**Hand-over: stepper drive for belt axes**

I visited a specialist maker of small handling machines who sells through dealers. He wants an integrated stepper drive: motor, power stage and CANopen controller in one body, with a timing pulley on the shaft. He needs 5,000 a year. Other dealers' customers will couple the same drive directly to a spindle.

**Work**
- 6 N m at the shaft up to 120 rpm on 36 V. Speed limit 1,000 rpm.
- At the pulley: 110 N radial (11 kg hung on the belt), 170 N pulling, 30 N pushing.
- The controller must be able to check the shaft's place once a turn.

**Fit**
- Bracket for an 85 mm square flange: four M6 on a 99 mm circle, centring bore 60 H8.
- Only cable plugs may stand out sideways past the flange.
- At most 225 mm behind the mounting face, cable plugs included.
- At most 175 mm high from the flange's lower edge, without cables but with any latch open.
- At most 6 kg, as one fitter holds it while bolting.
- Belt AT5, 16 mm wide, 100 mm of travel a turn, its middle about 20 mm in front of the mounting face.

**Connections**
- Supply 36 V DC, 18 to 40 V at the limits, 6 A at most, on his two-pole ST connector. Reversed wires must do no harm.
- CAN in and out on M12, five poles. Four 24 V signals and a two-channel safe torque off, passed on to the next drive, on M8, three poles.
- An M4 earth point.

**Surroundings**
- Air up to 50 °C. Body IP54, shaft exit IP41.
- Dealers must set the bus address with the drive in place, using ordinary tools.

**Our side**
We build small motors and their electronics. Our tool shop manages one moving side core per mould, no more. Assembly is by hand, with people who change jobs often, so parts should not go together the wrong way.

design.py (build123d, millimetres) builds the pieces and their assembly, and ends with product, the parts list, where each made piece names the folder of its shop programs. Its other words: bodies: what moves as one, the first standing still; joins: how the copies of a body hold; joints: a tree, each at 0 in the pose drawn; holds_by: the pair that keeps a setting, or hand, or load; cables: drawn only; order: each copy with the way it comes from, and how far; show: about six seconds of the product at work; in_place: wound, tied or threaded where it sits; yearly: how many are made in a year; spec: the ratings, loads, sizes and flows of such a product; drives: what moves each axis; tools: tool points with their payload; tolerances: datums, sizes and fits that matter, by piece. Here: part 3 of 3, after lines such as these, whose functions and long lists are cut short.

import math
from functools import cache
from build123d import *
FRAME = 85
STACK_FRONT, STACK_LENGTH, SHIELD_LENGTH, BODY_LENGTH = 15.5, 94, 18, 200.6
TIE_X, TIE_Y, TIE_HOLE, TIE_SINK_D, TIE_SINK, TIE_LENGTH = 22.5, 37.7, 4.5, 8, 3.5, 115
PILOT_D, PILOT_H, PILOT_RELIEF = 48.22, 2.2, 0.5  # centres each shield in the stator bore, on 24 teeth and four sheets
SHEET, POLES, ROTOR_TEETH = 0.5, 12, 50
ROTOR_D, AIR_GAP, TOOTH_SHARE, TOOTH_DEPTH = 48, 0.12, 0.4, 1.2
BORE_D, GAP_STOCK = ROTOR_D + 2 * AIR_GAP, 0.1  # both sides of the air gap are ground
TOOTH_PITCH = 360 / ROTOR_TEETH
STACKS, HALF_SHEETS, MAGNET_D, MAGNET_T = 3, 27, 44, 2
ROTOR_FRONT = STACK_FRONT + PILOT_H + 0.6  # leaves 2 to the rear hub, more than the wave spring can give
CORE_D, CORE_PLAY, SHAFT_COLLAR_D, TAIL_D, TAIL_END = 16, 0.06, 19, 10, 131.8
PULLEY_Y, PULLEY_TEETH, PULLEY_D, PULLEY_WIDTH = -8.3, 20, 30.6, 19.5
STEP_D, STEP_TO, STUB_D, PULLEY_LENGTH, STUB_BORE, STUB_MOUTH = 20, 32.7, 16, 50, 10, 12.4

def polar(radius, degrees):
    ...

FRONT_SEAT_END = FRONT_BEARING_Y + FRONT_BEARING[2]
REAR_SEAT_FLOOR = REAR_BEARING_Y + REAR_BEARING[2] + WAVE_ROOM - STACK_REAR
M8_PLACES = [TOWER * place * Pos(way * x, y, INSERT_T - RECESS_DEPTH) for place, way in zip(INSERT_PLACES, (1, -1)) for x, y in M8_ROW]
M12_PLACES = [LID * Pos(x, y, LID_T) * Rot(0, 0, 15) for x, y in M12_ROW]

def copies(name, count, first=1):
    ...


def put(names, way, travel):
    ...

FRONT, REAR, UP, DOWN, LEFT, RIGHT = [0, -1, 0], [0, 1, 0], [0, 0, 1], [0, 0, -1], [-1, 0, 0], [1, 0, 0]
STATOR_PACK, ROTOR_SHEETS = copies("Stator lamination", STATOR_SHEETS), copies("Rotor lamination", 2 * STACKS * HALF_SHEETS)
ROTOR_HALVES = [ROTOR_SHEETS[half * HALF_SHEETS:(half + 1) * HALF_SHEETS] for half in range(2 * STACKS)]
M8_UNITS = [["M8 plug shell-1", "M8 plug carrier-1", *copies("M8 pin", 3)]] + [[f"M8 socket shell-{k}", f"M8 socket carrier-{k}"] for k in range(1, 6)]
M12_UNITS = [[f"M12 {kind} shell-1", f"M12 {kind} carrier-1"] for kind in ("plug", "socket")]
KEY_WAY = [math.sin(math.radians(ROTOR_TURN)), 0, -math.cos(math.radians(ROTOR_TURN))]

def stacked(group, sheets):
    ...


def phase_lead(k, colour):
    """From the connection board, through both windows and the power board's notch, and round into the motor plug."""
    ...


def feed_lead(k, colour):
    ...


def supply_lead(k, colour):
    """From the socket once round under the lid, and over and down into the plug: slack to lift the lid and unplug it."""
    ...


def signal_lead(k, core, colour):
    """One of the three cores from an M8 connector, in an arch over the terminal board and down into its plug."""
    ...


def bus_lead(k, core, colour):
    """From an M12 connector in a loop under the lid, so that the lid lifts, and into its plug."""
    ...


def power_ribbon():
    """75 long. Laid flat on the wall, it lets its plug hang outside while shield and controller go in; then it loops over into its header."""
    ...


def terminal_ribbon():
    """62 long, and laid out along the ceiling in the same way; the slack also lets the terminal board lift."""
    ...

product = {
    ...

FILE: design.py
    # Rails: 36 V (18 to 40 V), 6 A, from the supply socket by the supply leads, the terminal board's 10 A fuse, a transistor that blocks a reversed supply,
    #   and the feed leads to the power board; on by a 1 A fuse and the power ribbon to the control board.
    #   The black feed lead is the motor's only return: signal 0 V meets it on the power board alone, and reaches the round connectors by a resetting 0.5 A fuse.
    #   Two 5 kW diodes in series clamp the link at about 50 V, and take the 13 J of a stop from 1,000 rpm with 11 kg on the belt.
    #   A load that keeps driving the motor needs a braking resistor at the supply.
    #   On the power board: 12 V, 0.1 A for the gate drivers and 3.3 V, 20 mA for the sensors.
    #   On the control board: 3.3 V, 0.2 A for the logic, and 24 V, 0.2 A through a blocking diode and a resetting 0.5 A fuse for the short-circuit-proof outputs and for switches on the M8 sockets.
    # Motor: three half bridges on the power board, 5.8 A rms, by the three 1 mm2 phase leads and the connection board.
    # Index sensor (one digital pulse a turn) and power-stage thermistor: on the power board, to the processor by the power ribbon.
    # Safe torque off: two 24 V channels and their 0 V from the M8 plug, by the signal leads and the terminal ribbon to two optocouplers, off under 9 V and on from 15 V;
    #   one shuts the gate drivers down, the other blocks their pulses. The processor only reads them, through 100k. The first side socket passes both on.
    # Four 24 V signals: M8 sockets, signal leads, terminal ribbon. CAN and its 0 V: both M12 connectors, bus leads, terminal ribbon.
    # Address and baud switches: on the terminal board, as three voltages by the terminal ribbon. No brake, no fan.
    # The last two cables are 14-way ribbons, 17.8 wide, given by their thickness
    "cables": [
        *[phase_lead(k, colour) for k, colour in enumerate(("brown", "black", "blue"))],
        *[run(k, colour) for run in (feed_lead, supply_lead) for k, colour in enumerate(("red", "black"))],
        *[signal_lead(k, core, colour) for k in range(len(M8_PLACES)) for core, colour in enumerate(("brown", "black", "blue"))],
        *[bus_lead(k, core, colour) for k in range(len(M12_PLACES)) for core, colour in enumerate(("black", "blue", "white"))],
        power_ribbon(), terminal_ribbon(),
    ],
    # Every lead comes with its plug crimped on, and passes its hole with it; a plug's step is where it is pushed home.
    "order": [
        stacked("stator pack", STATOR_PACK), *[stacked(f"rotor half {k + 1}", half) for k, half in enumerate(ROTOR_HALVES)],
        {"group": "stator", "steps": [
            {"put": ["@stator pack"]}, put(copies("Slot liner", POLES), REAR, STACK_LENGTH), put("Coil insulator-1", FRONT, 10), put("Coil insulator-2", REAR, 10),
            {"put": copies("Coil", POLES), "in_place": "wound"}, put("Connection board-1", REAR, 10)]},
        # The rotor is ground between its centres before the bearings and the index magnet go on.
        {"group": "rotor", "steps": [
            {"put": ["Shaft-1"]},
            *[put(name, REAR, TAIL_END - ROTOR_FRONT + 2) for k in range(STACKS) for name in (f"@rotor half {2 * k + 1}", f"Rotor magnet-{k + 1}", f"@rotor half {2 * k + 2}")],
            put("Rotor collar-1", REAR, 30), put(["Front bearing outer ring-1", "Front bearing inner ring-1"], FRONT, 45),
            put(["Rear bearing outer ring-1", "Rear bearing inner ring-1"], REAR, 25), put("Index magnet-1", REAR, 10)]},
        {"group": "housing", "steps": [{"put": ["Housing-1"]}, put("Motor seal-1", FRONT, 10)]},
        {"group": "connector housing", "steps": [{"put": ["Connector housing-1"]}, put("Base gasket-1", DOWN, 10)]},
        {"group": "cover", "steps": [{"put": ["Rear cover-1"]}, put("Cover gasket-1", FRONT, 10)]},
        {"group": "power stage", "steps": [
            {"put": ["Power board-1"]}, put([*copies("Transistor", 6), "Index sensor-1"], FRONT, 10), put(["Motor header-1", "Feed header-1", "Ribbon header-1"], REAR, 10)]},
        {"group": "controller", "steps": [{"put": ["Control board-1"]}, put(["Ribbon header-2", "Ribbon header-3"], REAR, 10)]},
        {"group": "terminals", "steps": [
            {"put": ["Terminal board-1"]}, put(["Supply header-1", *copies("Signal header", 6), *copies("Bus header", 2), *copies("Code switch", 3)], UP, 10),
            put("Ribbon header-4", DOWN, 10), put("Ribbon plug-4", DOWN, 10)]},
        {"group": "front insert", "steps": [
            {"put": ["Front insert-1"]}, *[put(unit, FRONT, 15) for unit in M8_UNITS[:3]], put(copies("M8 nut", 3), REAR, 10), put("Insert seal-1", DOWN, 30)]},
        {"group": "side insert", "steps": [
            {"put": ["Side insert-1"]}, *[put(unit, LEFT, 15) for unit in M8_UNITS[3:]], put(copies("M8 nut", 3, 4), RIGHT, 10), put("Insert seal-2", DOWN, 30)]},
        {"group": "lid", "steps": [
            {"put": ["Lid-1"]}, put("Lid gasket-1", DOWN, 10), put([*copies("M12 seal", 2), "Socket seal-1"], UP, 10), *[put(unit, UP, 15) for unit in M12_UNITS],
            put("M12 cap-1", UP, 10), put("Supply socket-1", UP, 15), put(copies("Socket screw", 2), UP, 25),
            put("Latch-1", UP, 20),
            put("Earth washer-1", UP, 5), put("Earth screw-1", UP, 10)]},
        {"group": "pulley", "steps": [{"put": ["Pulley-1"]}, put("Pulley flange-1", REAR, 10), put("Pulley flange-2", FRONT, 35)]},
        {"put": ["Front flange-1"]}, put("@rotor", REAR, 50), put("@stator", REAR, 130),
        put("Wave spring-1", REAR, 15), put("Rear shield-1", REAR, 30), put(copies("Tie screw", 4), FRONT, TIE_LENGTH + 5),
        # Only now, in the closed motor, are the three stacks magnetised, the middle one the other way round.
        put("Lead bush-1", REAR, 10), put("@housing", REAR, 15), put(copies("Housing screw", 4), REAR, 20),
        put("Thermal pad-1", REAR, 70), put("@power stage", REAR, 70), put(copies("Long spacer", 4), REAR, 70),
        put("@connector housing", UP, 10), put(copies("Base screw", 4), UP, 40),
        put("@terminals", UP, 35), put(copies("Board screw", 4, 5), UP, 30), put(["Motor plug-1", "Feed plug-1", "Ribbon plug-1"], REAR, 60),
        put("Heat shield-1", REAR, 35), put(copies("Short spacer", 4), REAR, 35), put("@controller", REAR, 25), put(copies("Board screw", 4), REAR, 25),
        put(["Ribbon plug-2", "Ribbon plug-3"], REAR, 20), put("@cover", REAR, 15), put(copies("Cover screw", 4), REAR, 15),
        put("@front insert", UP, 30), put("@side insert", UP, 30), put(copies("Signal plug", 6), UP, 25),
        {"put": ["Supply plug-1"], "path": [[-6.5, 0, 0], [0, 0, 25]]}, put(copies("Bus plug", 2), UP, 25), put("@lid", UP, 15), put(copies("Lid screw", 4), UP, 15),
        put("Key-1", KEY_WAY, 10), put("@pulley", FRONT, 30), put("Set screw-1", KEY_WAY, 12),
    ],
    "show": [
        {"move": {"shaft": 90}, "seconds": 0.8}, {"move": {"shaft": 180}, "seconds": 0.8}, {"move": {"shaft": 270}, "seconds": 0.8},
        {"move": {"shaft": 1350}, "seconds": 1.8}, {"move": {"shaft": 0}, "seconds": 2},
    ],
    # The fits that centre the rotor in its air gap; seat and pilot of a shield are finished in one chucking.
    "tolerances": {
        **{shield: {"features": [{"at": [0, 0, seat], "size": "JS6"}, {"at": [PILOT_D / 2, 0, pilot_z], "size": "js6"}]}
           for shield, seat, pilot_z in (("Front flange", FRONT_SEAT_END, STACK_FRONT + PILOT_H / 2), ("Rear shield", REAR_SEAT_FLOOR / 2, -PILOT_H / 2))},
        "Stator lamination": {"features": [{"at": [0, BORE_D / 2, SHEET / 2], "size": "JS6"}]},
        "Rotor lamination": {"features": [{"at": [*polar(ROTOR_D / 2, -90 - TOOTH_PITCH / 4), SHEET / 2], "size": "js6"}]},
    },
    # 4.7 kg for the drive and an estimated 0.12 kg for the pulley. IP41 at the shaft; the body is IP54.
    "spec": {"grams": 4820, "size": [FRAME, BODY_LENGTH - PULLEY_Y + PULLEY_LENGTH, None], "volts": 36, "watts": 216, "ip": 41,
             "mates": [["Front flange-1", "PCD 99"]],
             "loads": [{"on": "Pulley-1", "newtons": 110, "way": [0, 0, -1]}, {"on": "Pulley-1", "newtons": 170, "way": [0, -1, 0]},
                       {"on": "Pulley-1", "newtons": 30, "way": [0, 1, 0]}, {"joint": "shaft", "newton_metres": 6}]},
}
